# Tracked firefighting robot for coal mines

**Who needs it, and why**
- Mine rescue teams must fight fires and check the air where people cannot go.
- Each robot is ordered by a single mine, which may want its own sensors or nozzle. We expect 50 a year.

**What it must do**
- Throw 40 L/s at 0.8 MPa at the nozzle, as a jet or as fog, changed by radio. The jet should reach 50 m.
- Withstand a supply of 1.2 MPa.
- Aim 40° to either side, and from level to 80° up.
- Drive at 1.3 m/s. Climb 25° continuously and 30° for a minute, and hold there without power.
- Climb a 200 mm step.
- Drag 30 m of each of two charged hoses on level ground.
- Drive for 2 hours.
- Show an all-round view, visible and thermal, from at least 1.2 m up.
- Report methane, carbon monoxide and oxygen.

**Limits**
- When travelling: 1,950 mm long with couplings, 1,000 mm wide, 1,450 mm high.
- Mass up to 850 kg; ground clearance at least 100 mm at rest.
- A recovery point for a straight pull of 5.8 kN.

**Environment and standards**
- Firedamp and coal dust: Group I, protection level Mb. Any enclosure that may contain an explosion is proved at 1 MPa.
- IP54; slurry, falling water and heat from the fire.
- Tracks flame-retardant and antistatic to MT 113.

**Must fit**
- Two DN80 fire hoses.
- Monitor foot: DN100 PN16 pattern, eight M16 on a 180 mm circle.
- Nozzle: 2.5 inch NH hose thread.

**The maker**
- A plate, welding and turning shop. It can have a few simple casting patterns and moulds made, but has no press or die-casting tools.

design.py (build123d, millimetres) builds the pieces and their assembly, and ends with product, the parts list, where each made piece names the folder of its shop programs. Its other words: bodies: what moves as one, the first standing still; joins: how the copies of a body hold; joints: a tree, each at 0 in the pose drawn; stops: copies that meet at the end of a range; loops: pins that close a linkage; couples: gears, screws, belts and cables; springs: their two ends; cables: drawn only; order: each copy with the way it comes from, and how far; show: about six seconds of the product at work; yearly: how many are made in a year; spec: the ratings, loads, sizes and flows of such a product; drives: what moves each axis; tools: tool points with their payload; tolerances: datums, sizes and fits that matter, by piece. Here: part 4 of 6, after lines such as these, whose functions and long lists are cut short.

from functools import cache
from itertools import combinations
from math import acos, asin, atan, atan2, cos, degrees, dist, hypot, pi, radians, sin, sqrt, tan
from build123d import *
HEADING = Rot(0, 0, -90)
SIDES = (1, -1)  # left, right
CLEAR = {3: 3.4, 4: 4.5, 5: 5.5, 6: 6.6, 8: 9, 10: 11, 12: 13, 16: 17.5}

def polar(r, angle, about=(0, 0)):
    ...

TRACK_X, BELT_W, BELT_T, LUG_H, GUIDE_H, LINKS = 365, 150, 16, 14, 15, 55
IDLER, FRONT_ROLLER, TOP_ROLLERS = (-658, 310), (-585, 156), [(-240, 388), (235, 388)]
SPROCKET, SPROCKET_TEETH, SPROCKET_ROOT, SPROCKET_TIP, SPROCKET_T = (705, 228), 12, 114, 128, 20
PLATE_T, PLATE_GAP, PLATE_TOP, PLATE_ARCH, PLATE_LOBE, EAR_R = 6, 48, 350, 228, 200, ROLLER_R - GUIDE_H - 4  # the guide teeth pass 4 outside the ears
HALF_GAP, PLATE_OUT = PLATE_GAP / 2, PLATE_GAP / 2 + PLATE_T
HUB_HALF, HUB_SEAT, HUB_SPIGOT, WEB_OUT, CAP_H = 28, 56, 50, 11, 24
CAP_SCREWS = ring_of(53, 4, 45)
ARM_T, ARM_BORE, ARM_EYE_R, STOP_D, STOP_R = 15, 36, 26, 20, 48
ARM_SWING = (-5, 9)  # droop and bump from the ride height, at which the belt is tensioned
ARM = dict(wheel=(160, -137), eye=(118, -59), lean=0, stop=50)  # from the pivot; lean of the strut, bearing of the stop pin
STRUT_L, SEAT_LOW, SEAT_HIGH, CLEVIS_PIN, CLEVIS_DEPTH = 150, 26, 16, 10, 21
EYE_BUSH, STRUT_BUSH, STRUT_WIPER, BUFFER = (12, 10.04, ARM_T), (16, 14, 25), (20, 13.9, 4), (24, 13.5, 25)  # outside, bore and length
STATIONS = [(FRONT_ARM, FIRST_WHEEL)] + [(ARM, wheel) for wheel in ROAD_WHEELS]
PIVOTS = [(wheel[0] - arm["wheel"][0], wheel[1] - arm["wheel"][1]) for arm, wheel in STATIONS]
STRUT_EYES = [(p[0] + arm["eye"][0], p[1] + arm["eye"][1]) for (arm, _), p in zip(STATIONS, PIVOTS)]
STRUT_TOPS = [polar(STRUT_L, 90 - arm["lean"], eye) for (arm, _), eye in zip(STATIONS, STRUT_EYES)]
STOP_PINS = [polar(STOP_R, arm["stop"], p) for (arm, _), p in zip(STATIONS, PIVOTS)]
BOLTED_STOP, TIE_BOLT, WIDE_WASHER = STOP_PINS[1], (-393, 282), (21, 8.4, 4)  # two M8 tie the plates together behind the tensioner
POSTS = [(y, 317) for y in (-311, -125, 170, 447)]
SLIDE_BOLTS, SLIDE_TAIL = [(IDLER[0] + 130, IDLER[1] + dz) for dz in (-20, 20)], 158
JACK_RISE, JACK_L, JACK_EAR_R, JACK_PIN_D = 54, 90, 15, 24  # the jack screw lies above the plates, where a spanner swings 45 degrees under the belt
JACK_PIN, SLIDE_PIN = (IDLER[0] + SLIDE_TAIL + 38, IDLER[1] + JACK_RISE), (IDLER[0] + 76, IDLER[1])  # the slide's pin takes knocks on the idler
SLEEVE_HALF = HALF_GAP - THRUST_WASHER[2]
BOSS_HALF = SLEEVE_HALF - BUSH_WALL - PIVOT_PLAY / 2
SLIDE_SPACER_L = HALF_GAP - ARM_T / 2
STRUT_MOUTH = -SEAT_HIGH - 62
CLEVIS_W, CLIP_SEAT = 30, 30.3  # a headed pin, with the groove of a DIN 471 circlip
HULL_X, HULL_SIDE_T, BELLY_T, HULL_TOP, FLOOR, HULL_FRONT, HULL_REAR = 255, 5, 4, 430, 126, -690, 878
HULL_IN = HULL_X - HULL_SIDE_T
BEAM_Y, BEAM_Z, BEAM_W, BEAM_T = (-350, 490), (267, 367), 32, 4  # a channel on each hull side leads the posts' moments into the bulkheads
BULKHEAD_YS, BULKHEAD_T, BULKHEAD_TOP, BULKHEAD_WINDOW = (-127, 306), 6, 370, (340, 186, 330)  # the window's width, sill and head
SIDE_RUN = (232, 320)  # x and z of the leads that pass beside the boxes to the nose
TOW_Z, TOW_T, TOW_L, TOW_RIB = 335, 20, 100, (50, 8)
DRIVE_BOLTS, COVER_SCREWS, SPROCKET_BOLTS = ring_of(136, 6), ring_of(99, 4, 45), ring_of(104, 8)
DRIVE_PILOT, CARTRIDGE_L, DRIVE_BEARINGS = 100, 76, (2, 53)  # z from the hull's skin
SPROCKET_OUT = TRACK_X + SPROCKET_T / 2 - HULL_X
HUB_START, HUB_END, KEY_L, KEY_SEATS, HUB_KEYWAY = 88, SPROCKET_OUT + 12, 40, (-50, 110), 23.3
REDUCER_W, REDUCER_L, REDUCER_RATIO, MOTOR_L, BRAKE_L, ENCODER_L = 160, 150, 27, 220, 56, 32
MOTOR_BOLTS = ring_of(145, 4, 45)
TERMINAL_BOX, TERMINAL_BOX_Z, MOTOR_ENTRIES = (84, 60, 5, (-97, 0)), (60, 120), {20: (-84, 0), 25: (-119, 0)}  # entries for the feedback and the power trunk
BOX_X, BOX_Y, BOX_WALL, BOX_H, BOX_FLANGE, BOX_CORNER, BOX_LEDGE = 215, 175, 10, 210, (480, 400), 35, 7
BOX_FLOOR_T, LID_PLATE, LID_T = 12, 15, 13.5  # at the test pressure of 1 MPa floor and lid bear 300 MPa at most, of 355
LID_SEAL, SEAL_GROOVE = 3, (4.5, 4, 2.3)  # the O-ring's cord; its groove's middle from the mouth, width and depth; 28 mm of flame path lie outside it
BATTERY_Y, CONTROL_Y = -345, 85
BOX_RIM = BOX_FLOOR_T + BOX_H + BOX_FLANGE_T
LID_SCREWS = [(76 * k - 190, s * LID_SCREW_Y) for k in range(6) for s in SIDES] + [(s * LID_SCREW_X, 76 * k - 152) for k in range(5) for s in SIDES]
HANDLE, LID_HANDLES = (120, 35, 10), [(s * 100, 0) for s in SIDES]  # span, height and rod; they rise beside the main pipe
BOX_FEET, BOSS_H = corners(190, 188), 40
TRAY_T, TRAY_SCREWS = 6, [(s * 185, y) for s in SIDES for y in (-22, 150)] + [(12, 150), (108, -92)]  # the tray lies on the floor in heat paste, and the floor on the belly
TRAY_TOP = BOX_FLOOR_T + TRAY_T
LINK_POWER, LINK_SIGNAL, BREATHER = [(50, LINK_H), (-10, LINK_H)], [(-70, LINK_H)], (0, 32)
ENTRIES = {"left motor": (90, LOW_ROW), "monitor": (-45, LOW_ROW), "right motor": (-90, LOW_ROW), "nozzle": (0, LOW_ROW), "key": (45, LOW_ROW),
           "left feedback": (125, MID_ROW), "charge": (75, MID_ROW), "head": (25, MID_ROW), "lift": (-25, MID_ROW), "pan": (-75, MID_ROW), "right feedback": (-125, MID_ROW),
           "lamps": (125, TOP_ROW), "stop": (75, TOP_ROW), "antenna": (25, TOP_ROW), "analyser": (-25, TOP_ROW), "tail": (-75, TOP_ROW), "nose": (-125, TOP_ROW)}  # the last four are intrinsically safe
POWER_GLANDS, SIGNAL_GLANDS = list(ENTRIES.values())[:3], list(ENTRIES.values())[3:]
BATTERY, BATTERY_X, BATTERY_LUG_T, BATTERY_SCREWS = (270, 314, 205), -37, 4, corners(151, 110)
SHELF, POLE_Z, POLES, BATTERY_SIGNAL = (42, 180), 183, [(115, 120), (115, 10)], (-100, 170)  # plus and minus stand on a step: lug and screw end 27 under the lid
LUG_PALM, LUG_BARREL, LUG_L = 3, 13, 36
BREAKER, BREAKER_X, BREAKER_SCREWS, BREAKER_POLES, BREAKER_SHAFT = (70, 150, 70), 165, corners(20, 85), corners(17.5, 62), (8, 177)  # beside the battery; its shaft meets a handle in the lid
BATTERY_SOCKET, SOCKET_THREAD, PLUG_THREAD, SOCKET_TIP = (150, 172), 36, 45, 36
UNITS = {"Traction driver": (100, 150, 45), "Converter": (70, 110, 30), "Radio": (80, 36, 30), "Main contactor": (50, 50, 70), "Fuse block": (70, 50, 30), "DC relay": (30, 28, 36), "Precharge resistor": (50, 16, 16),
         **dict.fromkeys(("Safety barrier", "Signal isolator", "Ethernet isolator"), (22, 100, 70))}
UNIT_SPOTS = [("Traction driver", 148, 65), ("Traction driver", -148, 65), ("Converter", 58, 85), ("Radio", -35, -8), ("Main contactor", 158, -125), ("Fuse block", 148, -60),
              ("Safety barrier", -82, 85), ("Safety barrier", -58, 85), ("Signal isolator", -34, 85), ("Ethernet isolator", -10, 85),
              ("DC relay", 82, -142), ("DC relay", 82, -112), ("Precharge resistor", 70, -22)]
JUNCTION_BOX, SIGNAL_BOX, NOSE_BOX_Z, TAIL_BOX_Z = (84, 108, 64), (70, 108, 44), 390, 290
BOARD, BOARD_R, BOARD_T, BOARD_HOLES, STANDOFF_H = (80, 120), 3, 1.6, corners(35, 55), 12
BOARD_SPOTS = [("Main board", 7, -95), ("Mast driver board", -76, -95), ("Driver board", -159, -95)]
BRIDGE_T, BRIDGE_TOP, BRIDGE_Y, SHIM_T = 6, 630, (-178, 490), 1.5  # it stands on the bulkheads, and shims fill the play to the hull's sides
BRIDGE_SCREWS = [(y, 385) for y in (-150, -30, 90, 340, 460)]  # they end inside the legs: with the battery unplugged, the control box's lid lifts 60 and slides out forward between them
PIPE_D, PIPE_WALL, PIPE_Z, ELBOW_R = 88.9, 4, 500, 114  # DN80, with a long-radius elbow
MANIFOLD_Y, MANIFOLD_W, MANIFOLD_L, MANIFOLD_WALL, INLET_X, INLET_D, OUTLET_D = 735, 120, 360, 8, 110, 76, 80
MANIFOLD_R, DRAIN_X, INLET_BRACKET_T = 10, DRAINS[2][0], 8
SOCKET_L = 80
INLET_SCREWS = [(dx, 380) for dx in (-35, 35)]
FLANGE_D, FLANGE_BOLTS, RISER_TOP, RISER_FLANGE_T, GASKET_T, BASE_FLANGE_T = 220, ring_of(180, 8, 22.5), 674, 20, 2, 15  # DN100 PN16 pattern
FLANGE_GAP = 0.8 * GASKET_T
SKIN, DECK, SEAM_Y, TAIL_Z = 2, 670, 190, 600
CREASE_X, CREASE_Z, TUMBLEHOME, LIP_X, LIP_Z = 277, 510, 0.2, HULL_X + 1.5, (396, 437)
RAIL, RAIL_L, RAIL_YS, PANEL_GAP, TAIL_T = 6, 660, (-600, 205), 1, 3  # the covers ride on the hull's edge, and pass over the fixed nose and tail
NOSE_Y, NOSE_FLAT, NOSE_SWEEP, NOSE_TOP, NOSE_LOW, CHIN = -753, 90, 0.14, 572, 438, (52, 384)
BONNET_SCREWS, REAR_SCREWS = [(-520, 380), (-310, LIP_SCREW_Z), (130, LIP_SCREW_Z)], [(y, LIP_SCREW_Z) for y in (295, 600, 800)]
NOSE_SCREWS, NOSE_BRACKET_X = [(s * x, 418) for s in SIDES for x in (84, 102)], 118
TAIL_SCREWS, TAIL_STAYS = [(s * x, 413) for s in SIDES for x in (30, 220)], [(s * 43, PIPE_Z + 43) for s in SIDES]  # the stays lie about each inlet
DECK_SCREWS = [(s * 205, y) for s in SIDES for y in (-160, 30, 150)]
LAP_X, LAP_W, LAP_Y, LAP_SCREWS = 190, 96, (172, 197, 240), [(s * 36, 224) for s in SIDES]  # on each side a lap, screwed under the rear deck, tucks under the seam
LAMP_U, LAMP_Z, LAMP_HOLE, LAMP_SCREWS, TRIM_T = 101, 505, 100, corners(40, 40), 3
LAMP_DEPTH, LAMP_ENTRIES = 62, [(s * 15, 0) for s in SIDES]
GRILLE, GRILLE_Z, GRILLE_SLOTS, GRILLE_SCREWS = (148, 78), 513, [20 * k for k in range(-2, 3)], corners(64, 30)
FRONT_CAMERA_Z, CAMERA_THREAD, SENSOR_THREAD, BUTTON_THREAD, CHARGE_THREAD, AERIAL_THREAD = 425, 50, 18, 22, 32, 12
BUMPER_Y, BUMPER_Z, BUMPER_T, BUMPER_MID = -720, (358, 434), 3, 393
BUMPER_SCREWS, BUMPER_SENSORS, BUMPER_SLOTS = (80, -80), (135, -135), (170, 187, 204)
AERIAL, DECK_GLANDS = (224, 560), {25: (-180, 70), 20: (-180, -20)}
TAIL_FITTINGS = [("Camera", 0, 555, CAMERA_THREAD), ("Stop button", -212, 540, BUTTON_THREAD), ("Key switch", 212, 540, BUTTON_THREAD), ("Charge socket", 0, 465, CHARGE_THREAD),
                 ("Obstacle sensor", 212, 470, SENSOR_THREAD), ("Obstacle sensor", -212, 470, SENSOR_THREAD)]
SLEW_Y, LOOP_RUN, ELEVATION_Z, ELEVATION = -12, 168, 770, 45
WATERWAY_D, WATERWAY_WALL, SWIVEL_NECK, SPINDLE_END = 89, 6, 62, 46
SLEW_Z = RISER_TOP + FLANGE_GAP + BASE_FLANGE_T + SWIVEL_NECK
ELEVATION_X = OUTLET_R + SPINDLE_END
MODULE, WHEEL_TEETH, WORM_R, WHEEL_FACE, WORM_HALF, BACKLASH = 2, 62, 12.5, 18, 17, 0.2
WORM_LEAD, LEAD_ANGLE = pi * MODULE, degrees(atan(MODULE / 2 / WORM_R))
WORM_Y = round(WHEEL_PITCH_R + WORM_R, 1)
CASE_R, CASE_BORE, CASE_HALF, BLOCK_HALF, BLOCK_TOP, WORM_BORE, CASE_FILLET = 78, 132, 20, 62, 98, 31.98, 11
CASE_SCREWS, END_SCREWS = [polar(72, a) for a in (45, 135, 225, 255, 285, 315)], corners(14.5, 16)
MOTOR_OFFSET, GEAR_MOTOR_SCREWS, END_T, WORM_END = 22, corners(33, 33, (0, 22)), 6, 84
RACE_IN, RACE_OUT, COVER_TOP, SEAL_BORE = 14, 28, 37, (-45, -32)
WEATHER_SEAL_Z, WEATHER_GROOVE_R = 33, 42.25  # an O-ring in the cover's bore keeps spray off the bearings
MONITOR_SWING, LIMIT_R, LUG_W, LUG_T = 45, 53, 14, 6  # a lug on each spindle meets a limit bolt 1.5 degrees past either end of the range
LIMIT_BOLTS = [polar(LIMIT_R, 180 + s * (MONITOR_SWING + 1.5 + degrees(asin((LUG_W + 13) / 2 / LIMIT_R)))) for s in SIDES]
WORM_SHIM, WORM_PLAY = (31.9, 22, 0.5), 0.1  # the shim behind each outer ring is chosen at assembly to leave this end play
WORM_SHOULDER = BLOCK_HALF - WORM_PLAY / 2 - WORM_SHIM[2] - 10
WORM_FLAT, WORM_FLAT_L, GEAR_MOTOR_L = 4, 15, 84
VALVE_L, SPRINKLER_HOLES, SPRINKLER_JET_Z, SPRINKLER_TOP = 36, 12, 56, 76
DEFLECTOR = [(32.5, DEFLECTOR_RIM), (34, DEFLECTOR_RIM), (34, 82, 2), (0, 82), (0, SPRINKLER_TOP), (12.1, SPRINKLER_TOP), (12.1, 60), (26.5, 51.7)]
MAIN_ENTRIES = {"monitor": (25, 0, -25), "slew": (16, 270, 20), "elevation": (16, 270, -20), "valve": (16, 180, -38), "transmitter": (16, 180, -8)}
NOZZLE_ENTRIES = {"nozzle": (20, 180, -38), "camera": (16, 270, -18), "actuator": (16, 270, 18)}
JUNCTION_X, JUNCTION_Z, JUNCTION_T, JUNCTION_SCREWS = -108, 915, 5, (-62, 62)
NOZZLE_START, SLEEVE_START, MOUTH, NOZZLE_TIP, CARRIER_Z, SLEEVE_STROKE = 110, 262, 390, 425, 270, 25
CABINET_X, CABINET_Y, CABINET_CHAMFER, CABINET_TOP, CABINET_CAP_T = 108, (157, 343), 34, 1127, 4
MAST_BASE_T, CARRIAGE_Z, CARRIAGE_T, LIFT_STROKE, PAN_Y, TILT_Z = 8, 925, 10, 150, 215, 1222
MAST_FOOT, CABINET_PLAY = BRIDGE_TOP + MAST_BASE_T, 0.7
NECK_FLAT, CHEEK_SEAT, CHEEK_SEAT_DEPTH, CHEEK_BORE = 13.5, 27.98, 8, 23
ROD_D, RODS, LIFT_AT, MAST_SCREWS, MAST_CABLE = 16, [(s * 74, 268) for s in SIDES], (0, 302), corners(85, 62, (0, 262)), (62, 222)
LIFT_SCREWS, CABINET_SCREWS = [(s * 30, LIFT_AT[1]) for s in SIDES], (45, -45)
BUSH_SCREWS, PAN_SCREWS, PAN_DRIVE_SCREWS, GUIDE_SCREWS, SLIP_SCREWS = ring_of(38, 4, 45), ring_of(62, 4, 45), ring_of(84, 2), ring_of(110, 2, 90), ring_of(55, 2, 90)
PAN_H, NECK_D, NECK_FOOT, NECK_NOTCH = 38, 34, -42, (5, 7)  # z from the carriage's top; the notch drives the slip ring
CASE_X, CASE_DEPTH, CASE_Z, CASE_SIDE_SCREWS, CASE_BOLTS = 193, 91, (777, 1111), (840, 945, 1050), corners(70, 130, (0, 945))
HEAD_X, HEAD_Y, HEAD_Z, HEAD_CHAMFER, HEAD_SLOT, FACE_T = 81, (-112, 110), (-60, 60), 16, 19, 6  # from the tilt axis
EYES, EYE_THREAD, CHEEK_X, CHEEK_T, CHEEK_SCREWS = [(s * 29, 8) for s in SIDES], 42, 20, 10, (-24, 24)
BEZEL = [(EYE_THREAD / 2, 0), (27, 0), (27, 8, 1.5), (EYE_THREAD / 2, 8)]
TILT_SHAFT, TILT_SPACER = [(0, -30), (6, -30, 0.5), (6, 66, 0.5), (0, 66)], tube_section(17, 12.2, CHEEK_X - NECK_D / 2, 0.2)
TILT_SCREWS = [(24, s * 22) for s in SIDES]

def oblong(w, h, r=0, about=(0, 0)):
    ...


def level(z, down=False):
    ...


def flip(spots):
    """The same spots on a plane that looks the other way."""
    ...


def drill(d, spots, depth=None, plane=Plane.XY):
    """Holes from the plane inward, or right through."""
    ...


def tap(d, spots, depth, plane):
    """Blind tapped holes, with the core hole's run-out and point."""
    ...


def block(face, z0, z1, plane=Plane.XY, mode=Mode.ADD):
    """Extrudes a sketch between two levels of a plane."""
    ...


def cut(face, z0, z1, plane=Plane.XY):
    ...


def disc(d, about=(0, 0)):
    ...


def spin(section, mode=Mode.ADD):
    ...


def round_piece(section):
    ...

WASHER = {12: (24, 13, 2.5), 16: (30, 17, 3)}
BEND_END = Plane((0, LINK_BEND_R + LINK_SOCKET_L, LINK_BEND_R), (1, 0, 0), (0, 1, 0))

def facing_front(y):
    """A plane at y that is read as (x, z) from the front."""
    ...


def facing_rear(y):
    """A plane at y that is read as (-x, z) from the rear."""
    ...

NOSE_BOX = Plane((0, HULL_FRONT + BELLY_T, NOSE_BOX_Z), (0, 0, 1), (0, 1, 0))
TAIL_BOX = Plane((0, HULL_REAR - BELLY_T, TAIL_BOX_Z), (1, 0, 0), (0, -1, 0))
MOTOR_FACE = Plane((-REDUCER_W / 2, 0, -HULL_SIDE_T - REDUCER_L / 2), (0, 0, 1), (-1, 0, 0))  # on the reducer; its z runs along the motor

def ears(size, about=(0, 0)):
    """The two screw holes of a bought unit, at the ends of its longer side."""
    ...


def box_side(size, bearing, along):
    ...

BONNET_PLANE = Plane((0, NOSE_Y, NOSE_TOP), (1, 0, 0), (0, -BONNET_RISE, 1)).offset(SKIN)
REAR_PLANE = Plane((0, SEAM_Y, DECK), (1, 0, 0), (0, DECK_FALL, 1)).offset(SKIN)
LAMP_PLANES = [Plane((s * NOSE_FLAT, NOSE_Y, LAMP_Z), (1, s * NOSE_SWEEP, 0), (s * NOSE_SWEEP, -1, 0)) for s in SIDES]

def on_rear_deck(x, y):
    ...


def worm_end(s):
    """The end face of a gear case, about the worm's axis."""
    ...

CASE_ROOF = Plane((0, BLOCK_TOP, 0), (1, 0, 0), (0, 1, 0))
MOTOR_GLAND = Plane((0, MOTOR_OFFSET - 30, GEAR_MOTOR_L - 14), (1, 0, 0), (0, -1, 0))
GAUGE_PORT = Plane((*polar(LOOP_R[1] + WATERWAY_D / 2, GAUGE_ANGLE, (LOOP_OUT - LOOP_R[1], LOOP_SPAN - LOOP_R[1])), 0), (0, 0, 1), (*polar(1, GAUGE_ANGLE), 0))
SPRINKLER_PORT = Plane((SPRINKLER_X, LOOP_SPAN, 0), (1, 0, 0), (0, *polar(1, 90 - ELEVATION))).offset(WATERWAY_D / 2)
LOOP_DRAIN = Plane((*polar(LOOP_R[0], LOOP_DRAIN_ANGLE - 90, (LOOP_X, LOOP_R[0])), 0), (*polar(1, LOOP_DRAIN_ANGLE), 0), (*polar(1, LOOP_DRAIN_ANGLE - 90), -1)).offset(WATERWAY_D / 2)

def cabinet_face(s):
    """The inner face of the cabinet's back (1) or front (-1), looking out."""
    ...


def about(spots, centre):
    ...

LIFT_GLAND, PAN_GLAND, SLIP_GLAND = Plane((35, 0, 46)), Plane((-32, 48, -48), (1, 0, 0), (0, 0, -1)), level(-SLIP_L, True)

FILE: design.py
@cache
def make_tilt_cheek():
    """Its x lies along the robot's y; the bearing faces the neck, at z = 0."""
    low, high = HEAD_Z[0], HEAD_Z[1] + SKIN
    with BuildPart() as cheek:
        block(oblong(68, high - low, 3, (0, (high + low) / 2)), 0, CHEEK_T)
        drill(CHEEK_SEAT, [(0, 0)], CHEEK_SEAT_DEPTH, level(CHEEK_SEAT_DEPTH))
        drill(CHEEK_BORE, [(0, 0)])
        drill(4, TILT_SCREWS)
        tap(4, [(x, CHEEK_T / 2) for x in CHEEK_SCREWS], 10, facing_front(low))
        tap(4, [(x, CHEEK_T / 2) for x in CHEEK_SCREWS], 10, facing_rear(high))
    return cheek.part


@cache
def make_tilt_shaft():
    with BuildPart() as shaft:
        spin(TILT_SHAFT)
        cut(oblong(4, 12, 0, (7, 0)), -6, 6)
        cut(oblong(4, 12, 0, (7, 0)), 32, 66)
    return shaft.part


def make_tilt_spacer():
    return round_piece(TILT_SPACER)


@cache
def make_tilt_drive():
    with BuildPart() as drive:
        block(oblong(62, 58, 6, (3, 0)), 0, 34)
        block(disc(44, (0, 23)), 32, 78, Plane.YZ)  # flameproof motor housing
        drill(20.1, [(0, 0)])
        drill(CLEAR[4], TILT_SCREWS)
    return drive.part


@cache
def make_tilt_drive_output():
    with BuildPart() as sleeve:
        block(disc(20), 3, 34)
        cut(disc(12) & oblong(20, 20, 0, (-5, 0)), 0, 34)
    return sleeve.part


def make_head_camera():
    return round_piece([(0, -56), (25, -56, 2), (25, 0), (EYE_THREAD / 2, 0), (EYE_THREAD / 2, FACE_T + 7), (17, FACE_T + 7), (17, FACE_T), (0, FACE_T)])


def make_bezel():
    return round_piece(BEZEL)


# ---- Places, bodies and the order of assembly
# Keys, and the inner rings that a nut, circlip or spacer holds, are tapped into transition fits; they are listed as press and drawn at the nominal size
PLACES, BODIES, JOINS, JOINTS, LOOPS, COUPLES, SPRINGS, STOPS, DRIVES = {}, {"frame": []}, [], [], [], [], [], [], []
UP, DOWN, FRONT, REAR = Vector(0, 0, 1), Vector(0, 0, -1), Vector(0, -1, 0), Vector(0, 1, 0)
HERE = Plane.XY


def xyz(v):
    return [round(a, 4) + 0.0 for a in Vector(v)]


def world(v):
    return xyz((HEADING * Pos(Vector(v))).position)


def at(plane, x=0, y=0, z=0):
    return Plane(plane.from_local_coords((x, y, z)), plane.x_dir, plane.z_dir)


def on(plane, local):
    """A plane that is given in another's coordinates."""
    return Plane(plane.location * local.location)


def under(plane, z=0):
    """The plane at z, looking the other way."""
    return Plane(plane.from_local_coords((0, 0, z)), plane.x_dir, -plane.z_dir)


def across(x, spot=(0, 0), s=1):
    """A plane at x through (y, z), looking to the side s."""
    return Plane((x, *spot), (0, 1, 0), (s, 0, 0))


def copy_of(name, plane, body):
    PLACES.setdefault(name, []).append(HEADING * plane.location)
    copy = f"{name}-{len(PLACES[name])}"
    BODIES.setdefault(body, []).append(copy)
    return copy


def join(kind, first, *others):
    JOINS.extend([first, other, kind] for other in others)


def joint(name, kind, base, plane, span=None, **more):
    """A joint along the plane's z; the body that it moves has its name."""
    JOINTS.append({"name": name, "type": kind, "on": base, "moves": name, "at": world(plane.origin), "axis": world(plane.z_dir), **({"range": span} if span else {}), **more})


class Bench:
    """The steps that build one group. Pieces come in against their own z unless a way is given."""

    def __init__(self, body="frame"):
        self.body, self.steps = body, []

    def step(self, copies, way, travel, **how):
        self.steps.append({"put": copies, **({"from": world(way), "travel": travel} if self.steps and "in_place" not in how else {}), **how})
        return copies

    def put(self, name, plane, way=None, travel=200, body=None, **how):
        return self.step([copy_of(name, plane, body or self.body)], way or plane.z_dir, travel, **how)[0]

    def each(self, name, plane, spots, z=0, way=None, travel=120, body=None):
        return self.step([copy_of(name, at(plane, *p, z), body or self.body) for p in spots], way or plane.z_dir, travel)

    def unit(self, parts, way, travel=200):
        return self.step([copy_of(name, plane, body or self.body) for name, plane, body in parts], way, travel)

    def bearing(self, size, plane, way, inner, outer, travel=150):
        return self.unit([(f"Bearing {size} inner ring", plane, inner), (f"Bearing {size} outer ring", plane, outer)], way, travel)

    def add(self, name, group, way, travel):
        self.steps.append({"group": name, "steps": group.steps})
        self.step(["@" + name], way, travel)


def wheel_hub(bench, name, base, axis):
    """A hub with its two bearings, and the joint of the wheels that it will carry."""
    hub = bench.put("Wheel hub", axis, body=base)
    inner, outer = bench.bearing("6004", at(axis, z=HUB_HALF - 12), axis.z_dir, name, base)
    bench.put("Bearing spacer", at(axis, z=12 - HUB_HALF), -axis.z_dir, body=name)
    inner2, outer2 = bench.bearing("6004", at(axis, z=-HUB_HALF), -axis.z_dir, name, base)
    join("press", hub, outer, outer2)
    joint(name, "hinge", base, Plane(axis.origin, z_dir=(1, 0, 0)))
    return hub, (inner, inner2)


def wheel_pair(bench, name, kind, axis, rings):
    """Twin wheels, clamped on a live axle. Gives the copy that runs on the belt."""
    def wheel(plane, label):
        if kind != "Road wheel":
            return bench.put(kind, plane, body=name)
        mould = Bench(name)
        steel, tyre = mould.put(kind, plane), mould.put("Tyre", plane, in_place="poured")  # compression moulded on its wheel
        join("overmould", tyre, steel)
        bench.add(f"{name}, {label}", mould, plane.z_dir, 200)
        return tyre

    wheel(under(axis, -HUB_HALF), "inner")
    join("press", bench.put("Wheel axle", axis, -axis.z_dir, body=name), *rings)
    runner, web = wheel(at(axis, z=HUB_HALF), "outer"), at(axis, z=HUB_HALF + WEB_OUT)
    bench.put("Lock nut M16", web, body=name)
    bench.put("Hub cap", web, body=name)
    bench.each("Button screw M4x30", web, CAP_SCREWS, CAP_H, body=name)
    return runner

def track_unit(s, side):
    """It is stacked on its outer plate, whose bolts stand up as pins for the sleeves; the arms go in on their droop stops, where the springs are almost free."""
    unit, out, mid, runners, hubs = Bench(), Vector(s, 0, 0), s * TRACK_X, {}, []
    axis = lambda spot, z=0: across(mid + s * z, spot, s)
    stack = lambda name, spots, z, way=-out: unit.step([copy_of(name, axis(p, z), "frame") for p in spots], way, 120)
    unit.put("Side plate", across(mid + s * (PLATE_OUT - PLATE_T / 2) - PLATE_T / 2))
    stack("Washer M12", PIVOTS + SLIDE_BOLTS, PLATE_OUT, out)
    stack("Cap screw M12x80", PIVOTS + SLIDE_BOLTS, PLATE_OUT + WASHER[12][2], out)
    stack("Cap screw M8x70", STRUT_TOPS + [TIE_BOLT], PLATE_OUT, out)
    stack("Wide washer", [BOLTED_STOP], PLATE_OUT, out)
    stack("Cap screw M8x80", [BOLTED_STOP], PLATE_OUT + WIDE_WASHER[2], out)
    stop_pins = unit.step([copy_of("Bolted stop pin" if p == BOLTED_STOP else "Stop pin", axis(p), "frame") for p in STOP_PINS + [SLIDE_PIN]], -out, 120)
    stack("Thrust washer", PIVOTS, SLEEVE_HALF)
    stack("Pivot sleeve", PIVOTS, -SLEEVE_HALF)
    stack("Strut pin", STRUT_TOPS + [TIE_BOLT], -HALF_GAP)
    stack("Plate spacer", POSTS, -HALF_GAP)
    for k, ((shape, wheel), pivot, eye, top) in enumerate(zip(STATIONS, PIVOTS, STRUT_EYES, STRUT_TOPS), 1):
        arm, strut, rod, name = (f"{side} {part} {k}" for part in ("arm", "strut", "strut rod", "road wheel"))
        bench, guide, along = Bench(arm), Bench(strut), Vector(0, top[0] - eye[0], top[1] - eye[1]).normalized()
        low, high = (Plane((mid, *p), (1, 0, 0), along) for p in (eye, top))
        link = bench.put("Swing arm" if shape is ARM else "Front arm", across(mid, pivot))
        boss, ends = bench.put("Pivot boss", axis(pivot)), (axis(pivot, BOSS_HALF), under(axis(pivot), -BOSS_HALF))
        join("weld", link, boss)  # a 4 mm fillet on each side; both bores are finished afterwards
        join("press", boss, *(bench.put("Pivot bush", end) for end in ends))
        for end in ends:
            bench.put("Pivot O-ring", at(end, z=(SLEEVE_HALF - BOSS_HALF) / 2), travel=20)
        bush = bench.put("Eye bush", axis(eye, -ARM_T / 2))
        hub, rings = wheel_hub(bench, name, arm, axis(wheel))
        join("press", link, bush, hub)
        plunger = bench.put("Strut rod", low, body=rod)
        bench.put("Clevis pin", axis(eye, -CLEVIS_W / 2), -out, body=rod)
        bench.put("Circlip 10", axis(eye, CLIP_SEAT - CLEVIS_W / 2 + 0.05), body=rod)
        join("press", plunger, bench.put("Bump buffer", at(low, z=SEAT_LOW + 6), body=rod))  # the sleeve squeezes it over the last 2 degrees of bump
        SPRINGS.append({"copy": bench.put("Suspension spring", at(low, z=SEAT_LOW), body="frame"), "from": [rod, world(at(low, z=SEAT_LOW).origin)], "to": [strut, world(at(high, z=-SEAT_HIGH).origin)]})
        sleeve = guide.put("Strut sleeve", high)
        join("press", sleeve, guide.put("Strut bush", at(high, z=STRUT_MOUTH + STRUT_WIPER[2]), -along, 60), guide.put("Strut wiper", at(high, z=STRUT_MOUTH), -along, 60))
        join("press", sleeve, guide.put("Strut bush", axis(top, -STRUT_BUSH[2] / 2), travel=60))
        bench.add(strut, guide, along, 200)
        runners[name] = wheel_pair(bench, name, "Road wheel", axis(wheel), rings)
        unit.add(arm, bench, -out, 250)
        joint(arm, "hinge", "frame", across(mid, pivot), list(ARM_SWING))
        JOINTS.append(JOINTS.pop(-2))
        joint(strut, "hinge", "frame", across(mid, top))
        joint(rod, "slide", strut, low)
        LOOPS.append({"between": [rod, arm], "at": world(low.origin), "axis": world((1, 0, 0))})
        STOPS.extend({"joint": arm, "at": end, "between": [link, stop_pins[k - 1]]} for end in ARM_SWING)
    for name, spot in zip(("front roller", "top roller 1", "top roller 2"), [FRONT_ROLLER, *TOP_ROLLERS]):
        bench = Bench()
        hubs.append((f"{side} {name}", "Roller", spot, wheel_hub(bench, f"{side} {name}", "frame", axis(spot))[1]))
        unit.add(f"{side} {name}", bench, -out, 150)
    # The jack screw sets the slide and two bolts clamp it; it stands in the frame where a new belt is taut
    stack("Slide spacer", SLIDE_BOLTS, ARM_T / 2)
    bench = Bench()
    slide = bench.put("Idler slide", across(mid, IDLER))
    hub, rings = wheel_hub(bench, f"{side} idler", "frame", axis(IDLER))
    join("press", slide, hub)
    hubs.append((f"{side} idler", "Idler", IDLER, rings))
    unit.add(f"{side} idler", bench, -out, 150)
    stack("Slide spacer", SLIDE_BOLTS, -HALF_GAP)
    jack, tail = Bench(), Plane((mid, IDLER[0] + SLIDE_TAIL, JACK_PIN[1]), (1, 0, 0), REAR)
    jack.put("Jack pin", axis(JACK_PIN))
    seat = at(tail, z=JACK_PIN[0] - tail.origin.Y + JACK_PIN_D / 2)
    jack.put("Slide spacer", seat)  # it brings the lock nut out from between the ears
    jack.put("Thin nut M12", at(seat, z=SLIDE_SPACER_L))
    jack.put("Hexagon bolt M12x90", at(tail, z=JACK_L))
    unit.add(f"{side} tensioner", jack, -out, 150)
    stack("Thrust washer", PIVOTS, -HALF_GAP)
    unit.put("Side plate", across(mid - s * (PLATE_OUT - PLATE_T / 2) - PLATE_T / 2), -out)
    stack("Wide washer", [BOLTED_STOP], -PLATE_OUT - WIDE_WASHER[2])
    for nut, spots, z in (("Lock nut M12", PIVOTS + SLIDE_BOLTS, 0), ("Lock nut M8", STRUT_TOPS + [TIE_BOLT], 0), ("Lock nut M8", [BOLTED_STOP], WIDE_WASHER[2])):
        unit.step([copy_of(nut, under(axis(p), -PLATE_OUT - z), "frame") for p in spots], -out, 60)
    for name, kind, spot, rings in hubs:
        runners[name] = wheel_pair(unit, name, kind, axis(spot), rings)
    ROBOT.add(f"{side} track unit", unit, out, 300)
    for name, z in (("Washer M16", PLATE_OUT), ("Cap screw M16x90", PLATE_OUT + WASHER[16][2])):
        ROBOT.step([copy_of(name, axis(p, z), "frame") for p in POSTS], out, 160)
    return runners


def track_drive(s, side):
    name, rotor, wall = f"{side} track drive", f"{side} motor rotor", across(s * HULL_X, SPROCKET, s)
    face, out = on(wall, MOTOR_FACE), wall.z_dir
    gearing = Bench()
    housing, output, pinion = gearing.unit([("Reducer housing", wall, None), ("Reducer output", wall, name), ("Reducer input", face, rotor)], out)
    stator, shaft = gearing.unit([("Traction motor", face, None), ("Traction motor rotor", face, rotor)], face.z_dir)
    gearing.each("Cap screw M8x25", face, MOTOR_BOLTS, 12, travel=260)
    for d, spot in MOTOR_ENTRIES.items():
        MOTOR_GLANDS[side, d] = at(face, *spot, TERMINAL_BOX_Z[1])
        gearing.put(f"Gland M{d}", MOTOR_GLANDS[side, d])
    ROBOT.add(f"{side} gear motor", gearing, UP, 400)
    shafting = Bench(name)
    axle = shafting.put("Drive shaft", wall)
    rings = [shafting.bearing("6209", at(wall, z=z), way, name, "frame") for z, way in zip(DRIVE_BEARINGS, (-out, out))]
    shafting.put("Bearing cartridge", wall, -out, body="frame")
    join("press", axle, *(r[0] for r in rings))
    lid, end = Bench(), at(wall, z=CARTRIDGE_L)
    join("press", lid.put("Seal cover", end), lid.put("Shaft seal", at(end, z=-1), -out))
    shafting.add(f"{side} seal", lid, out, 150)
    shafting.each("Cap screw M6x20", end, COVER_SCREWS, 10, body="frame")
    join("press", axle, *(shafting.put("Key 12x8x40", at(wall, 15, 0, z), wall.x_dir) for z in KEY_SEATS))
    ROBOT.add(f"{side} shaft", shafting, out, 300)
    ROBOT.each("Cap screw M10x40", wall, DRIVE_BOLTS, 14, travel=160)
    wheel = Bench(name)
    join("press", axle, wheel.put("Sprocket hub", wall))
    sprocket = wheel.put("Sprocket", at(wall, z=SPROCKET_OUT - SPROCKET_T), -out)
    wheel.each("Cap screw M10x30", wall, SPROCKET_BOLTS, HUB_END)
    ROBOT.add(f"{side} sprocket", wheel, out, 200)
    ROBOT.put("End washer", at(wall, z=HUB_END), body=name)
    ROBOT.put("Cap screw M16x30", at(wall, z=HUB_END + 6), body=name)
    joint(name, "hinge", "frame", across(s * TRACK_X, SPROCKET))
    joint(rotor, "hinge", "frame", face)
    COUPLES.append({"follows": rotor, "drive": name, "ratio": s * REDUCER_RATIO, "between": [pinion, output], "unit": True})
    DRIVES.append({"joint": name, "by": [stator, shaft], "rated": 220, "peak": 380, "speed": 710, "brake": True})
    return sprocket


def flameproof_box(y, bottom, front, rear):
    """It is welded, stress relieved, faced, and tested with water at 1 MPa."""
    box, base = Bench(), Plane((0, y, FLOOR))
    floor = box.put(bottom, base)
    if y == BATTERY_Y:
        join("weld", floor, *box.each("Boss", base, about(BATTERY_SCREWS, (BATTERY_X, 0)) + about(BREAKER_SCREWS, (BREAKER_X, 0)), BOX_FLOOR_T))
    ends = [box.put(name, at(facing_front(y + face), 0, FLOOR), UP, 300) for name, face in ((front, BOX_WALL - BOX_Y), (rear, BOX_Y))]
    sides = [box.put("Box side wall", Plane((s * (BOX_X - BOX_WALL), y, FLOOR), (0, s, 0), (s, 0, 0)), UP, 300) for s in SIDES]
    rim = box.put("Box flange", at(base, z=BOX_FLOOR_T + BOX_H))
    for wall in ends + sides:
        join("weld", wall, floor, rim, *(sides if wall in ends else []))
    return box, base


def close_box(name, box, base, plate):
    lid = Bench()
    join("weld", lid.put(plate, at(base, z=BOX_RIM)), *lid.each("Lid handle", base, LID_HANDLES, BOX_RIM + LID_T))
    if plate == "Battery lid":
        lid.put("Breaker handle", at(base, BREAKER_X, 0, BOX_RIM + LID_T))
    box.put("Lid O-ring", at(base, z=BOX_RIM - SEAL_GROOVE[2] / 2))
    box.add(f"{name} lid", lid, UP, 200)
    box.each("Cap screw M12x30", base, LID_SCREWS, BOX_RIM + LID_T)
    ROBOT.add(name, box, UP, 400)
    ROBOT.each("Button screw M8x16", under(base, -BELLY_T), BOX_FEET, travel=40)


def swivel_rotor(bench, plane, spindle, fixed):
    """Cover, bearings, worm wheel and seal go on over the spindle's free end."""
    way = -plane.z_dir
    join("weld", spindle, bench.put("Limit lug", at(plane, z=COVER_TOP + 1.5), -plane.x_dir, 30))
    bench.put("Weather O-ring", at(plane, z=WEATHER_SEAL_Z), way)
    lid = Bench(fixed)
    cover = lid.put("Swivel cover", plane)
    lid.each("Cap screw M8x8", plane, LIMIT_BOLTS, COVER_TOP)
    bench.add(f"{bench.body} cover", lid, way, 200)
    inner, outer = bench.bearing("16016", at(plane, z=RACE_IN), way, bench.body, fixed)
    key = bench.put("Key 6x6x25", at(plane, 36.5), plane.x_dir, 12)
    wheel = bench.put("Worm wheel", plane, way)
    inner2, outer2 = bench.bearing("16016", at(plane, z=-RACE_OUT), way, bench.body, fixed)
    bench.put("Circlip 80", at(plane, z=-RACE_OUT - 2.5), way)
    bench.put("Swivel O-ring", at(plane, z=-38), way)
    join("press", spindle, inner, inner2, key, wheel)
    join("press", cover, outer)
    return wheel, outer2


def worm_drive(name, plane, s, fixed, case, wheel, speed):
    """The worm is screwed in along the wheel's teeth; s is the end that takes the motor."""
    bench, worm_body = MONITOR_BENCH, f"{name} worm"
    axis, motor_end, knob_end = Plane(plane.from_local_coords((0, WORM_Y, 0)), -plane.y_dir, plane.x_dir), on(plane, worm_end(s)), on(plane, worm_end(-s))
    turning = lambda end, z: Plane(at(end, z=z).origin, axis.x_dir, end.z_dir)
    worm = bench.put("Worm", axis, motor_end.z_dir, 160, worm_body, lead=round(WORM_LEAD, 4), at=world(axis.origin))
    for end in (motor_end, knob_end):
        inner, outer = bench.bearing("6201", at(end, z=WORM_SHOULDER - BLOCK_HALF), end.z_dir, worm_body, fixed, 36)
        join("press", worm, inner)
        join("press", case, outer)
        bench.put("Worm shim", at(end, z=-WORM_PLAY / 2 - WORM_SHIM[2]), travel=26, body=fixed)
    bench.put("Worm cap", knob_end, travel=26, body=fixed)
    bench.each("Cap screw M4x12", knob_end, END_SCREWS, END_T, travel=16, body=fixed)
    bench.put("Hand knob", turning(knob_end, WORM_END - WORM_FLAT_L - BLOCK_HALF), travel=18, body=worm_body)
    bench.put("Set screw M5x10", on(turning(knob_end, WORM_END - WORM_FLAT_L / 2 - BLOCK_HALF), Plane.YZ.offset(WORM_FLAT + 10)), travel=12, body=worm_body)
    bench.put("Motor plate", motor_end, travel=30, body=fixed)
    bench.each("Countersunk screw M4x12", motor_end, END_SCREWS, END_T, travel=30, body=fixed)
    motor = bench.unit([("Monitor gear motor", at(motor_end, z=END_T), fixed), ("Monitor gear motor output", turning(motor_end, END_T), worm_body)], motor_end.z_dir, 30)
    bench.each("Cap screw M4x14", motor_end, GEAR_MOTOR_SCREWS, END_T + 8, travel=100, body=fixed)
    gland_face = on(at(motor_end, z=END_T), MOTOR_GLAND)
    bench.put("Gland M16", gland_face, travel=12, body=fixed)
    bench.put("Grease nipple", on(plane, CASE_ROOF), travel=12, body=fixed)
    joint(worm_body, "hinge", fixed, axis)
    DRIVES.append({"joint": name, "by": motor, "rated": 75, "peak": 120, "speed": speed})
    return worm_body, worm, gland_face


def fit(bench, name, plane, thread, t, more=()):
    """A fitting through a panel of thickness t, with its lock nut."""
    bench.unit([(part, plane, None) for part in (name, *more)], plane.z_dir, 80)
    bench.put(f"Panel nut M{thread}", under(plane, -t), travel=50)


# Hull: fillet welds, inside and out
ROBOT, hull = Bench(), Bench()
belly = hull.put("Hull belly", HERE)
ribs = [hull.put(name, facing_front(y), UP, 350) for name, y in zip(("Front bulkhead", "Bulkhead"), BULKHEAD_YS)] + [hull.put("Tow rib", Plane((0, HULL_FRONT + BELLY_T, TOW_Z + (TOW_T - TOW_RIB[1]) / 2)))]
join("weld", belly, *ribs)
for s in SIDES:
    wall = hull.put("Hull side", across(s * (HULL_X - HULL_SIDE_T / 2) - HULL_SIDE_T / 2), Vector(s, 0, 0))
    posts = hull.step([copy_of("Track post", across(s * HULL_X, p, s), "frame") for p in POSTS], Vector(s, 0, 0), 100)
    join("weld", wall, belly, *ribs, *posts)
    join("weld", hull.put("Track beam", across(s * HULL_X, (0, sum(BEAM_Z) * (s < 0)), s)), wall, *posts)
join("weld", belly, hull.put("Tow lug", Plane((0, HULL_FRONT, TOW_Z)), FRONT))
ROBOT.add("hull", hull, UP, 0)
ROBOT.each("Grommet 20x4", facing_front(HULL_FRONT), [(x, BUMPER_MID) for x in BUMPER_SENSORS])
for y in BULKHEAD_YS:
    ROBOT.each("Grommet 20x6", facing_front(y - BULKHEAD_T), [(s * SIDE_RUN[0], SIDE_RUN[1]) for s in SIDES])
for seat in (NOSE_BOX, TAIL_BOX):
    ROBOT.put("Signal box", seat)
    ROBOT.each("Cap screw M4x8", seat, ears(SIGNAL_BOX), 3)

# Drives and running gear
RUNNERS, MOTOR_GLANDS = {}, {}
for s, side in zip(SIDES, ("left", "right")):
    RUNNERS[side] = track_drive(s, side), track_unit(s, side)

# Control box
box, base = flameproof_box(CONTROL_Y, "Control box floor", "Box link wall", "Box gland wall")
tray, TRAY = Bench(), at(base, z=TRAY_TOP)
tray.put("Equipment tray", at(TRAY, z=-TRAY_T))
for name, x, y in UNIT_SPOTS:
    tray.put(name, at(TRAY, x, y))
    tray.each("Cap screw M4x8", TRAY, ears(UNITS[name], (x, y)), 3)
for name, x, y in BOARD_SPOTS:
    tray.each("Standoff", at(TRAY, x, y), BOARD_HOLES)
    tray.put(name, at(TRAY, x, y, STANDOFF_H))
    tray.each("Cap screw M3x6", at(TRAY, x, y), BOARD_HOLES, STANDOFF_H + BOARD_T)
box.add("equipment", tray, UP, 300)
box.each("Button screw M4x10", base, TRAY_SCREWS, TRAY_TOP, travel=250)
link_wall = at(facing_front(CONTROL_Y - BOX_Y), 0, FLOOR)
for spot in LINK_POWER:
    box.put("Conduit bend", at(link_wall, *spot), travel=40)
    box.put("Gland M25", on(at(link_wall, *spot), BEND_END), travel=12)
box.each("Gland M20", link_wall, LINK_SIGNAL, travel=40)
box.each("Breather drain", link_wall, [BREATHER], travel=40)
for name, spots in (("Gland M25", POWER_GLANDS), ("Gland M20", [p for p in SIGNAL_GLANDS if p != ENTRIES["antenna"]]), ("Antenna coupler", [ENTRIES["antenna"]])):
    box.each(name, at(facing_rear(CONTROL_Y + BOX_Y), 0, FLOOR), [(-x, z) for x, z in spots], travel=40)
close_box("control box", box, base, "Box lid")

# Battery box: it is wired and closed on the bench with its breaker off, goes in second, and is plugged in; with the plug off it comes out alone, up and forward
box, base = flameproof_box(BATTERY_Y, "Box floor", "Battery wall", "Box end wall")
PACK, BREAKER_SEAT, battery_wall = at(base, BATTERY_X, 0, BOX_FLOOR_T), at(base, BREAKER_X, 0, BOX_FLOOR_T + BOSS_H), at(facing_front(BATTERY_Y - BOX_Y), 0, FLOOR)
for name, seat, screws, z in (("Breaker", BREAKER_SEAT, BREAKER_SCREWS, 0), ("Battery", PACK, BATTERY_SCREWS, BOSS_H)):
    box.put(name, seat, travel=300)
    box.each("Cap screw M6x16", seat, screws, z + BATTERY_LUG_T, travel=250)
LUGS = [Plane(at(PACK, x, y, POLE_Z).origin, (BREAKER_X + a - BATTERY_X - x, b - y, 0), UP) for (x, y), (a, b) in zip(POLES, BREAKER_POLES)]
for lug in LUGS:
    box.put("Cable lug", lug)
    box.put("Cap screw M8x12", at(lug, z=LUG_PALM))
OUTLET = at(battery_wall, *BATTERY_SOCKET)
box.put("Battery socket", OUTLET, travel=40)
box.each("Breather drain", battery_wall, [BREATHER], travel=40)
close_box("battery box", box, base, "Battery lid")
ROBOT.put("Battery plug", OUTLET, travel=30)

# Bridge with its pipework, TIG welded in a jig and tested at 1.8 MPa; pipe threads go in with sealant
works, pipes, top = Bench(), Bench(), level(BRIDGE_TOP)
bridge = works.put("Bridge", HERE)
join("weld", bridge, *works.each("Boss", top, DECK_SCREWS))
centre = at(facing_front(MANIFOLD_Y), 0, PIPE_Z)
manifold = pipes.put("Manifold", centre)
for s in SIDES:
    socket = pipes.put("Inlet socket", under(at(centre, s * INLET_X), -MANIFOLD_W / 2))
    join("weld", manifold, socket, pipes.put("Manifold end", across(s * MANIFOLD_L / 2, (MANIFOLD_Y, PIPE_Z), s)))
    join("weld", socket, pipes.put("Inlet bracket", at(facing_front(HULL_REAR - BELLY_T), s * INLET_X), REAR))
DRAIN = under(Plane((DRAIN_X, MANIFOLD_Y, PIPE_Z)), -MANIFOLD_W / 2)
join("weld", manifold, pipes.put("Pipe boss", DRAIN))
main = pipes.put("Main pipe", at(centre, z=MANIFOLD_W / 2))
elbow = pipes.put("Pipe elbow", across(0, (SLEW_Y, PIPE_Z)), FRONT)
riser = pipes.put("Riser pipe", Plane((0, SLEW_Y, PIPE_Z + ELBOW_R)))
join("weld", main, manifold, elbow)
works.add("pipework", pipes, DOWN, 400)
collar, FLANGE = works.put("Flange ring", at(top, 0, SLEW_Y)), Plane((0, SLEW_Y, RISER_TOP))
join("weld", riser, elbow, bridge, counter := works.put("Riser flange", at(FLANGE, z=-RISER_FLANGE_T)))
join("weld", collar, bridge, counter)
works.put("Drain valve", at(DRAIN, z=24))
ROBOT.add("bridge", works, UP, 400)
ROBOT.each("Grommet 36x6", top, DECK_GLANDS.values())
for s in SIDES:
    ROBOT.put("Bridge shim", across(s * (HULL_IN - SHIM_T / 2) - SHIM_T / 2), UP, 300)
    ROBOT.step([copy_of("Button screw M8x12", across(s * HULL_X, p, s), "frame") for p in BRIDGE_SCREWS], Vector(s, 0, 0), 200)
    ROBOT.each("Button screw M8x12", at(facing_rear(HULL_REAR), s * INLET_X), INLET_SCREWS)

# Mast: lift and pan
mast, MAST_BASE, PAN = Bench(), level(MAST_FOOT), Plane((0, PAN_Y, CARRIAGE_Z + CARRIAGE_T))
mast.put("Mast base", top)
mast.put("Grommet 36x8", at(MAST_BASE, *MAST_CABLE))
mast.each("Guide rod", MAST_BASE, RODS)
lift = mast.unit([("Lift actuator", at(MAST_BASE, *LIFT_AT), None), ("Lift rod", Plane((*LIFT_AT, CARRIAGE_Z)), "lift")], UP)
mast.put("Gland M16", on(at(MAST_BASE, *LIFT_AT), LIFT_GLAND))
mast.each("Cap screw M8x20", under(top), flip(RODS))
mast.each("Cap screw M6x16", under(top), flip(LIFT_SCREWS))
car, neck, below = Bench("lift"), Bench("pan"), at(PAN, z=-CARRIAGE_T)
car.put("Carriage", level(CARRIAGE_Z))
for rod in RODS:
    car.put("Ball bush", at(level(PAN.origin.Z), *rod))
    car.each("Cap screw M4x14", at(level(PAN.origin.Z), *rod), BUSH_SCREWS, 6)
tube = neck.put("Neck", PAN)
upper = neck.bearing("61806", at(PAN, z=PAN_H - 7), DOWN, "pan", "lift")
housing = neck.put("Pan housing", PAN, DOWN, body="lift")
lower = neck.bearing("61806", PAN, DOWN, "pan", "lift")
neck.put("Circlip 30", at(PAN, z=-1.5), DOWN)
join("press", tube, upper[0], lower[0])
join("press", housing, upper[1], lower[1])
car.add("neck", neck, UP, 200)
car.each("Cap screw M5x16", PAN, PAN_SCREWS, 8, travel=340)
pan_drive = car.unit([("Pan drive", below, None), ("Pan drive output", below, "pan")], DOWN)
car.each("Cap screw M5x20", PAN, PAN_DRIVE_SCREWS, travel=340)
car.unit([("Slip ring", at(below, z=-34), None), ("Slip ring rotor", at(below, z=-34), "pan")], DOWN)
car.each("Cap screw M3x8", under(below, -37), SLIP_SCREWS)
car.put("Gland M16", on(below, PAN_GLAND))
car.put("Gland M16", on(at(below, z=-34), SLIP_GLAND))
mast.add("carriage", car, UP, 350)
mast.put("Cap screw M8x20", Plane((*LIFT_AT, PAN.origin.Z)), travel=340, body="lift")
ROBOT.add("mast", mast, UP, 150)
ROBOT.each("Cap screw M6x16", MAST_BASE, MAST_SCREWS, travel=20)
joint("lift", "slide", "frame", Plane((*LIFT_AT, CARRIAGE_Z)), [0, LIFT_STROKE])
joint("pan", "hinge", "lift", PAN, [-180, 180], after={"lift": LIFT_STROKE})
DRIVES += [{"joint": "lift", "by": lift, "rated": 600, "peak": 750, "speed": 15}, {"joint": "pan", "by": pan_drive, "rated": 5, "peak": 8, "speed": 30}]

# Cabinet: corner welds, ground flush
shell, cap_top = Bench(), level(CABINET_TOP + CABINET_CAP_T)
back = shell.put("Cabinet back", cabinet_face(1))
flanks = [shell.put("Cabinet side", plane, Vector(s, 0, 0)) for s, plane in zip(SIDES, (HERE, Plane((0, 0, BRIDGE_TOP + CABINET_TOP), (-1, 0, 0), DOWN)))]
join("press", back, *shell.each("Clinch nut M5", facing_front(CABINET_Y[1]), CASE_BOLTS, travel=20))
front, cap = shell.put("Cabinet front", cabinet_face(-1)), shell.put("Cabinet cap", level(CABINET_TOP))
for piece in flanks + [cap]:
    join("weld", piece, back, front)
join("weld", cap, *flanks)
ROBOT.add("cabinet", shell, UP, 650)
ROBOT.each("Button screw M8x16", cap_top, RODS)
for s in SIDES:
    ROBOT.each("Button screw M4x10", cabinet_face(s), [(x, BRIDGE_TOP + MAST_BASE_T / 2) for x in CABINET_SCREWS], SKIN, travel=20)

# Bumper, nose, tail and the two covers: corner welds, ground flush; the rails are stitched on
bumper, face = Bench(), facing_front(BUMPER_Y - BUMPER_T)
bumper.put("Bumper", HERE)
for x in BUMPER_SENSORS:
    fit(bumper, "Obstacle sensor", at(face, x, BUMPER_MID), SENSOR_THREAD, BUMPER_T)
ROBOT.each("Bumper spacer", facing_front(HULL_FRONT), [(x, BUMPER_MID) for x in BUMPER_SCREWS])
ROBOT.add("bumper", bumper, FRONT, 150)
ROBOT.each("Button screw M5x40", face, [(x, BUMPER_MID) for x in BUMPER_SCREWS])
nose, face = Bench(), facing_front(NOSE_Y - SKIN)
join("weld", nose.put("Nose", HERE), nose.put("Nose bracket", HERE, REAR))
nose.put("Grille", at(face, 0, GRILLE_Z))
nose.each("Button screw M4x12", at(face, 0, GRILLE_Z), GRILLE_SCREWS, TRIM_T)
nose.each("Lock nut M4", under(at(face, 0, GRILLE_Z), -SKIN), GRILLE_SCREWS, travel=30)
for s, plane in zip(SIDES, LAMP_PLANES):
    lamp = at(plane, s * LAMP_U)
    nose.unit([("Headlight", lamp, None), ("Headlight lens", lamp, None)], -lamp.z_dir, 30)
    nose.put("Lamp surround", Plane(at(lamp, z=SKIN + TRIM_T * (s < 0)).origin, lamp.x_dir * s, lamp.z_dir * s), lamp.z_dir)
    nose.each("Button screw M4x10", lamp, LAMP_SCREWS, SKIN + TRIM_T)
    for name, spot in zip(("Gland M16", "Gland M16" if s > 0 else "Stopping plug"), LAMP_ENTRIES):
        nose.put(name, at(under(lamp, -LAMP_DEPTH), *spot), travel=40)
fit(nose, "Camera", at(face, 0, FRONT_CAMERA_Z), CAMERA_THREAD, SKIN, ["Camera window"])
ROBOT.add("nose", nose, UP, 200)
ROBOT.each("Button screw M5x8", facing_rear(HULL_FRONT + BELLY_T + TRIM_T), NOSE_SCREWS)
deck = Bench()
deck.put("Monitor deck", level(DECK))
for d, spot in DECK_GLANDS.items():
    fit(deck, f"Gland M{d}", at(level(DECK + SKIN), *spot), d, SKIN)
ROBOT.add("monitor deck", deck, UP, 700)
ROBOT.each("Button screw M6x12", level(DECK + SKIN), DECK_SCREWS)
tail, TAIL, stays = Bench(), facing_rear(HULL_REAR + TAIL_T), [(s * INLET_X + dx, z) for s in SIDES for dx, z in TAIL_STAYS]
join("weld", tail.put("Tail panel", facing_front(HULL_REAR)), *tail.each("Tail spacer", TAIL, stays, -TAIL_T - BELLY_T, FRONT))
for name, x, z, thread in TAIL_FITTINGS:
    fit(tail, name, at(TAIL, -x, z), thread, TAIL_T, ["Camera window"] * (name == "Camera"))
ROBOT.add("tail", tail, REAR, 200)
ROBOT.each("Button screw M5x16", TAIL, stays)
ROBOT.each("Button screw M5x8", TAIL, TAIL_SCREWS)
bonnet, deck = Bench(), Bench()
for bench, roof, part, extra, place, y, screws in ((bonnet, "Bonnet top", "bonnet", "Scoop", at(BONNET_PLANE, 0, 8), RAIL_YS[0], BONNET_SCREWS), (deck, "Rear deck", "rear", "Rear cover", HERE, RAIL_YS[1], REAR_SCREWS)):
    lid = bench.put(roof, HERE)
    join("weld", lid, bench.put(extra, place))
    for s, side in zip(SIDES, ("Left", "Right")):
        wall = bench.put(f"{side} {part} side", HERE, Vector(s, 0, 0))
        join("weld", wall, lid, bench.put("Cover rail", at(facing_rear(y), -s * (LIP_X - RAIL / 2), HULL_TOP + RAIL / 2), Vector(-s, 0, 0), 50))
        join("weld", wall, *bench.step([copy_of("Lip pad", across(s * LIP_X, p, -s), "frame") for p in screws], Vector(-s, 0, 0), 50))
for s in SIDES:
    spots = [on_rear_deck(s * LAP_X + x, y) for x, y in LAP_SCREWS]
    deck.put("Seam lap", at(HERE, s * LAP_X), DOWN, 30)
    deck.each("Button screw M4x12", REAR_PLANE, spots)
    deck.each("Lock nut M4", under(REAR_PLANE, -2 * SKIN), flip(spots), travel=30)
aerial = at(REAR_PLANE, *on_rear_deck(*AERIAL))
fit(deck, "Antenna", aerial, AERIAL_THREAD, SKIN)

deck.put("Antenna plug", aerial, -aerial.z_dir, 30)
ROBOT.each("Hose coupling", facing_rear(MANIFOLD_Y + MANIFOLD_W / 2 + SOCKET_L), [(s * INLET_X, PIPE_Z) for s in SIDES])

# Monitor: built and pressure tested on the bench; the waterway is TIG welded and its seats are finished before bearings and seals go in
SLEW, JET_WAY, LOOP_WAY = Plane((0, SLEW_Y, SLEW_Z)), Vector(0, *polar(1, 180 - ELEVATION)), Vector(0, *polar(1, 90 - ELEVATION))
PIVOT = Vector(0, SLEW_Y - LOOP_RUN, ELEVATION_Z)
ELEVATOR, JET, LOOP = Plane(PIVOT + Vector(ELEVATION_X, 0, 0), JET_WAY, (-1, 0, 0)), Plane(PIVOT, (1, 0, 0), JET_WAY), Plane(PIVOT, (1, 0, 0), JET_WAY)
joint("slew", "hinge", "frame", SLEW, [-MONITOR_SWING, MONITOR_SWING])  # the controller's limits keep the waterway off the cabinet
joint("elevation", "hinge", "slew", ELEVATOR, [-ELEVATION, 90 - ELEVATION])
MONITOR_BENCH = Bench()
plate, slew_housing = MONITOR_BENCH.put("Base flange", at(FLANGE, z=FLANGE_GAP)), MONITOR_BENCH.put("Swivel housing", SLEW)
join("weld", plate, slew_housing)
slew_case = MONITOR_BENCH.put("Gear case", SLEW)
turret = Bench("slew")
spindle, upright = turret.put("Swivel spindle", SLEW), turret.put("Riser elbow", Plane(at(SLEW, z=SPINDLE_END).origin, (1, 0, 0), FRONT), UP)
loop, elevation_housing = turret.put("Waterway loop", LOOP, Vector(1, 0, 0)), turret.put("Swivel housing", ELEVATOR, -LOOP_WAY)
PORTS = [on(LOOP, port) for port in (SPRINKLER_PORT, GAUGE_PORT, LOOP_DRAIN)]
join("weld", upright, spindle, loop, turret.put("Junction bracket", facing_front(SLEW_Y), Vector(-1, 0, 0)))
join("weld", loop, elevation_housing, *(turret.put("Pipe boss", port) for port in PORTS))
slew_wheel, seat = swivel_rotor(turret, SLEW, spindle, "frame")
join("press", slew_housing, seat)
MONITOR_BENCH.add("turret", turret, UP, 600)
MONITOR_BENCH.each("Cap screw M5x55", SLEW, CASE_SCREWS, 28, travel=60)
body, worm, SLEW_GLAND = worm_drive("slew", SLEW, -1, "frame", slew_case, slew_wheel, 19)
COUPLES.append({"follows": body, "drive": "slew", "ratio": WHEEL_TEETH, "between": [worm, slew_wheel]})
elevation_case = MONITOR_BENCH.put("Gear case", ELEVATOR, travel=10, body="slew")
outlet = Bench("elevation")
spindle, bend = outlet.put("Swivel spindle", ELEVATOR), outlet.put("Outlet elbow", Plane(PIVOT, (1, 0, 0), -LOOP_WAY), Vector(-1, 0, 0))
join("weld", bend, spindle, outlet.put("Outlet stub", JET))
elevation_wheel, seat = swivel_rotor(outlet, ELEVATOR, spindle, "slew")
join("press", elevation_housing, seat)
MONITOR_BENCH.add("outlet", outlet, Vector(-1, 0, 0), 140)
MONITOR_BENCH.each("Cap screw M5x55", ELEVATOR, CASE_SCREWS, 28, travel=60, body="slew")
body, worm, ELEVATION_GLAND = worm_drive("elevation", ELEVATOR, 1, "slew", elevation_case, elevation_wheel, 10)
COUPLES.append({"follows": body, "drive": "elevation", "ratio": WHEEL_TEETH, "between": [worm, elevation_wheel]})
WAYS_IN = {}
for name, size, entries, dx, face in (("Junction box", JUNCTION_BOX, MAIN_ENTRIES, 0, facing_rear(SLEW_Y + JUNCTION_T / 2)), ("Nozzle junction box", SIGNAL_BOX, NOZZLE_ENTRIES, -10, facing_front(SLEW_Y - JUNCTION_T / 2))):
    box, seat = Bench("slew"), at(face, face.x_dir.X * (JUNCTION_X + dx), JUNCTION_Z)
    box.put(name, seat)
    for lead, (d, *place) in entries.items():
        WAYS_IN[lead] = on(seat, box_side(size, *place))
        box.put(f"Gland M{d}", WAYS_IN[lead], travel=40)
    MONITOR_BENCH.add(name.lower(), box, seat.z_dir, 30)
    MONITOR_BENCH.each("Cap screw M4x8", seat, ears(size), 3, travel=20, body="slew")
VALVE = Plane(at(PORTS[0], z=24).origin, (*polar(1, 42), 0), UP)
MONITOR_BENCH.unit([("Sprinkler valve", VALVE, "slew"), ("Sprinkler valve coil", VALVE, "slew")], UP)
MONITOR_BENCH.put("Sprinkler", at(VALVE, z=VALVE_L), body="slew")
MONITOR_BENCH.put("Sprinkler deflector", at(VALVE, z=VALVE_L), body="slew")
MONITOR_BENCH.put("Button screw M5x12", at(VALVE, z=VALVE_L + DEFLECTOR[2][1]), body="slew")
MONITOR_BENCH.put("Pressure transmitter", at(PORTS[1], z=24), travel=30, body="slew")
MONITOR_BENCH.put("Drain plug", at(PORTS[2], z=24), travel=14, body="slew")

# Nozzle: the bracket is placed with the body screwed home on its own stub; the baffle goes in with thread lock
nozzle, sleeve = Bench("elevation"), Bench("nozzle sleeve")
barrel = nozzle.put("Nozzle body", JET)
join("weld", barrel, nozzle.put("Nozzle bracket", JET, Vector(-1, -1, -1).normalized()))
join("press", barrel, nozzle.put("Baffle carrier", at(JET, z=CARRIER_Z), -JET_WAY, 250))
nozzle.put("Baffle", JET)
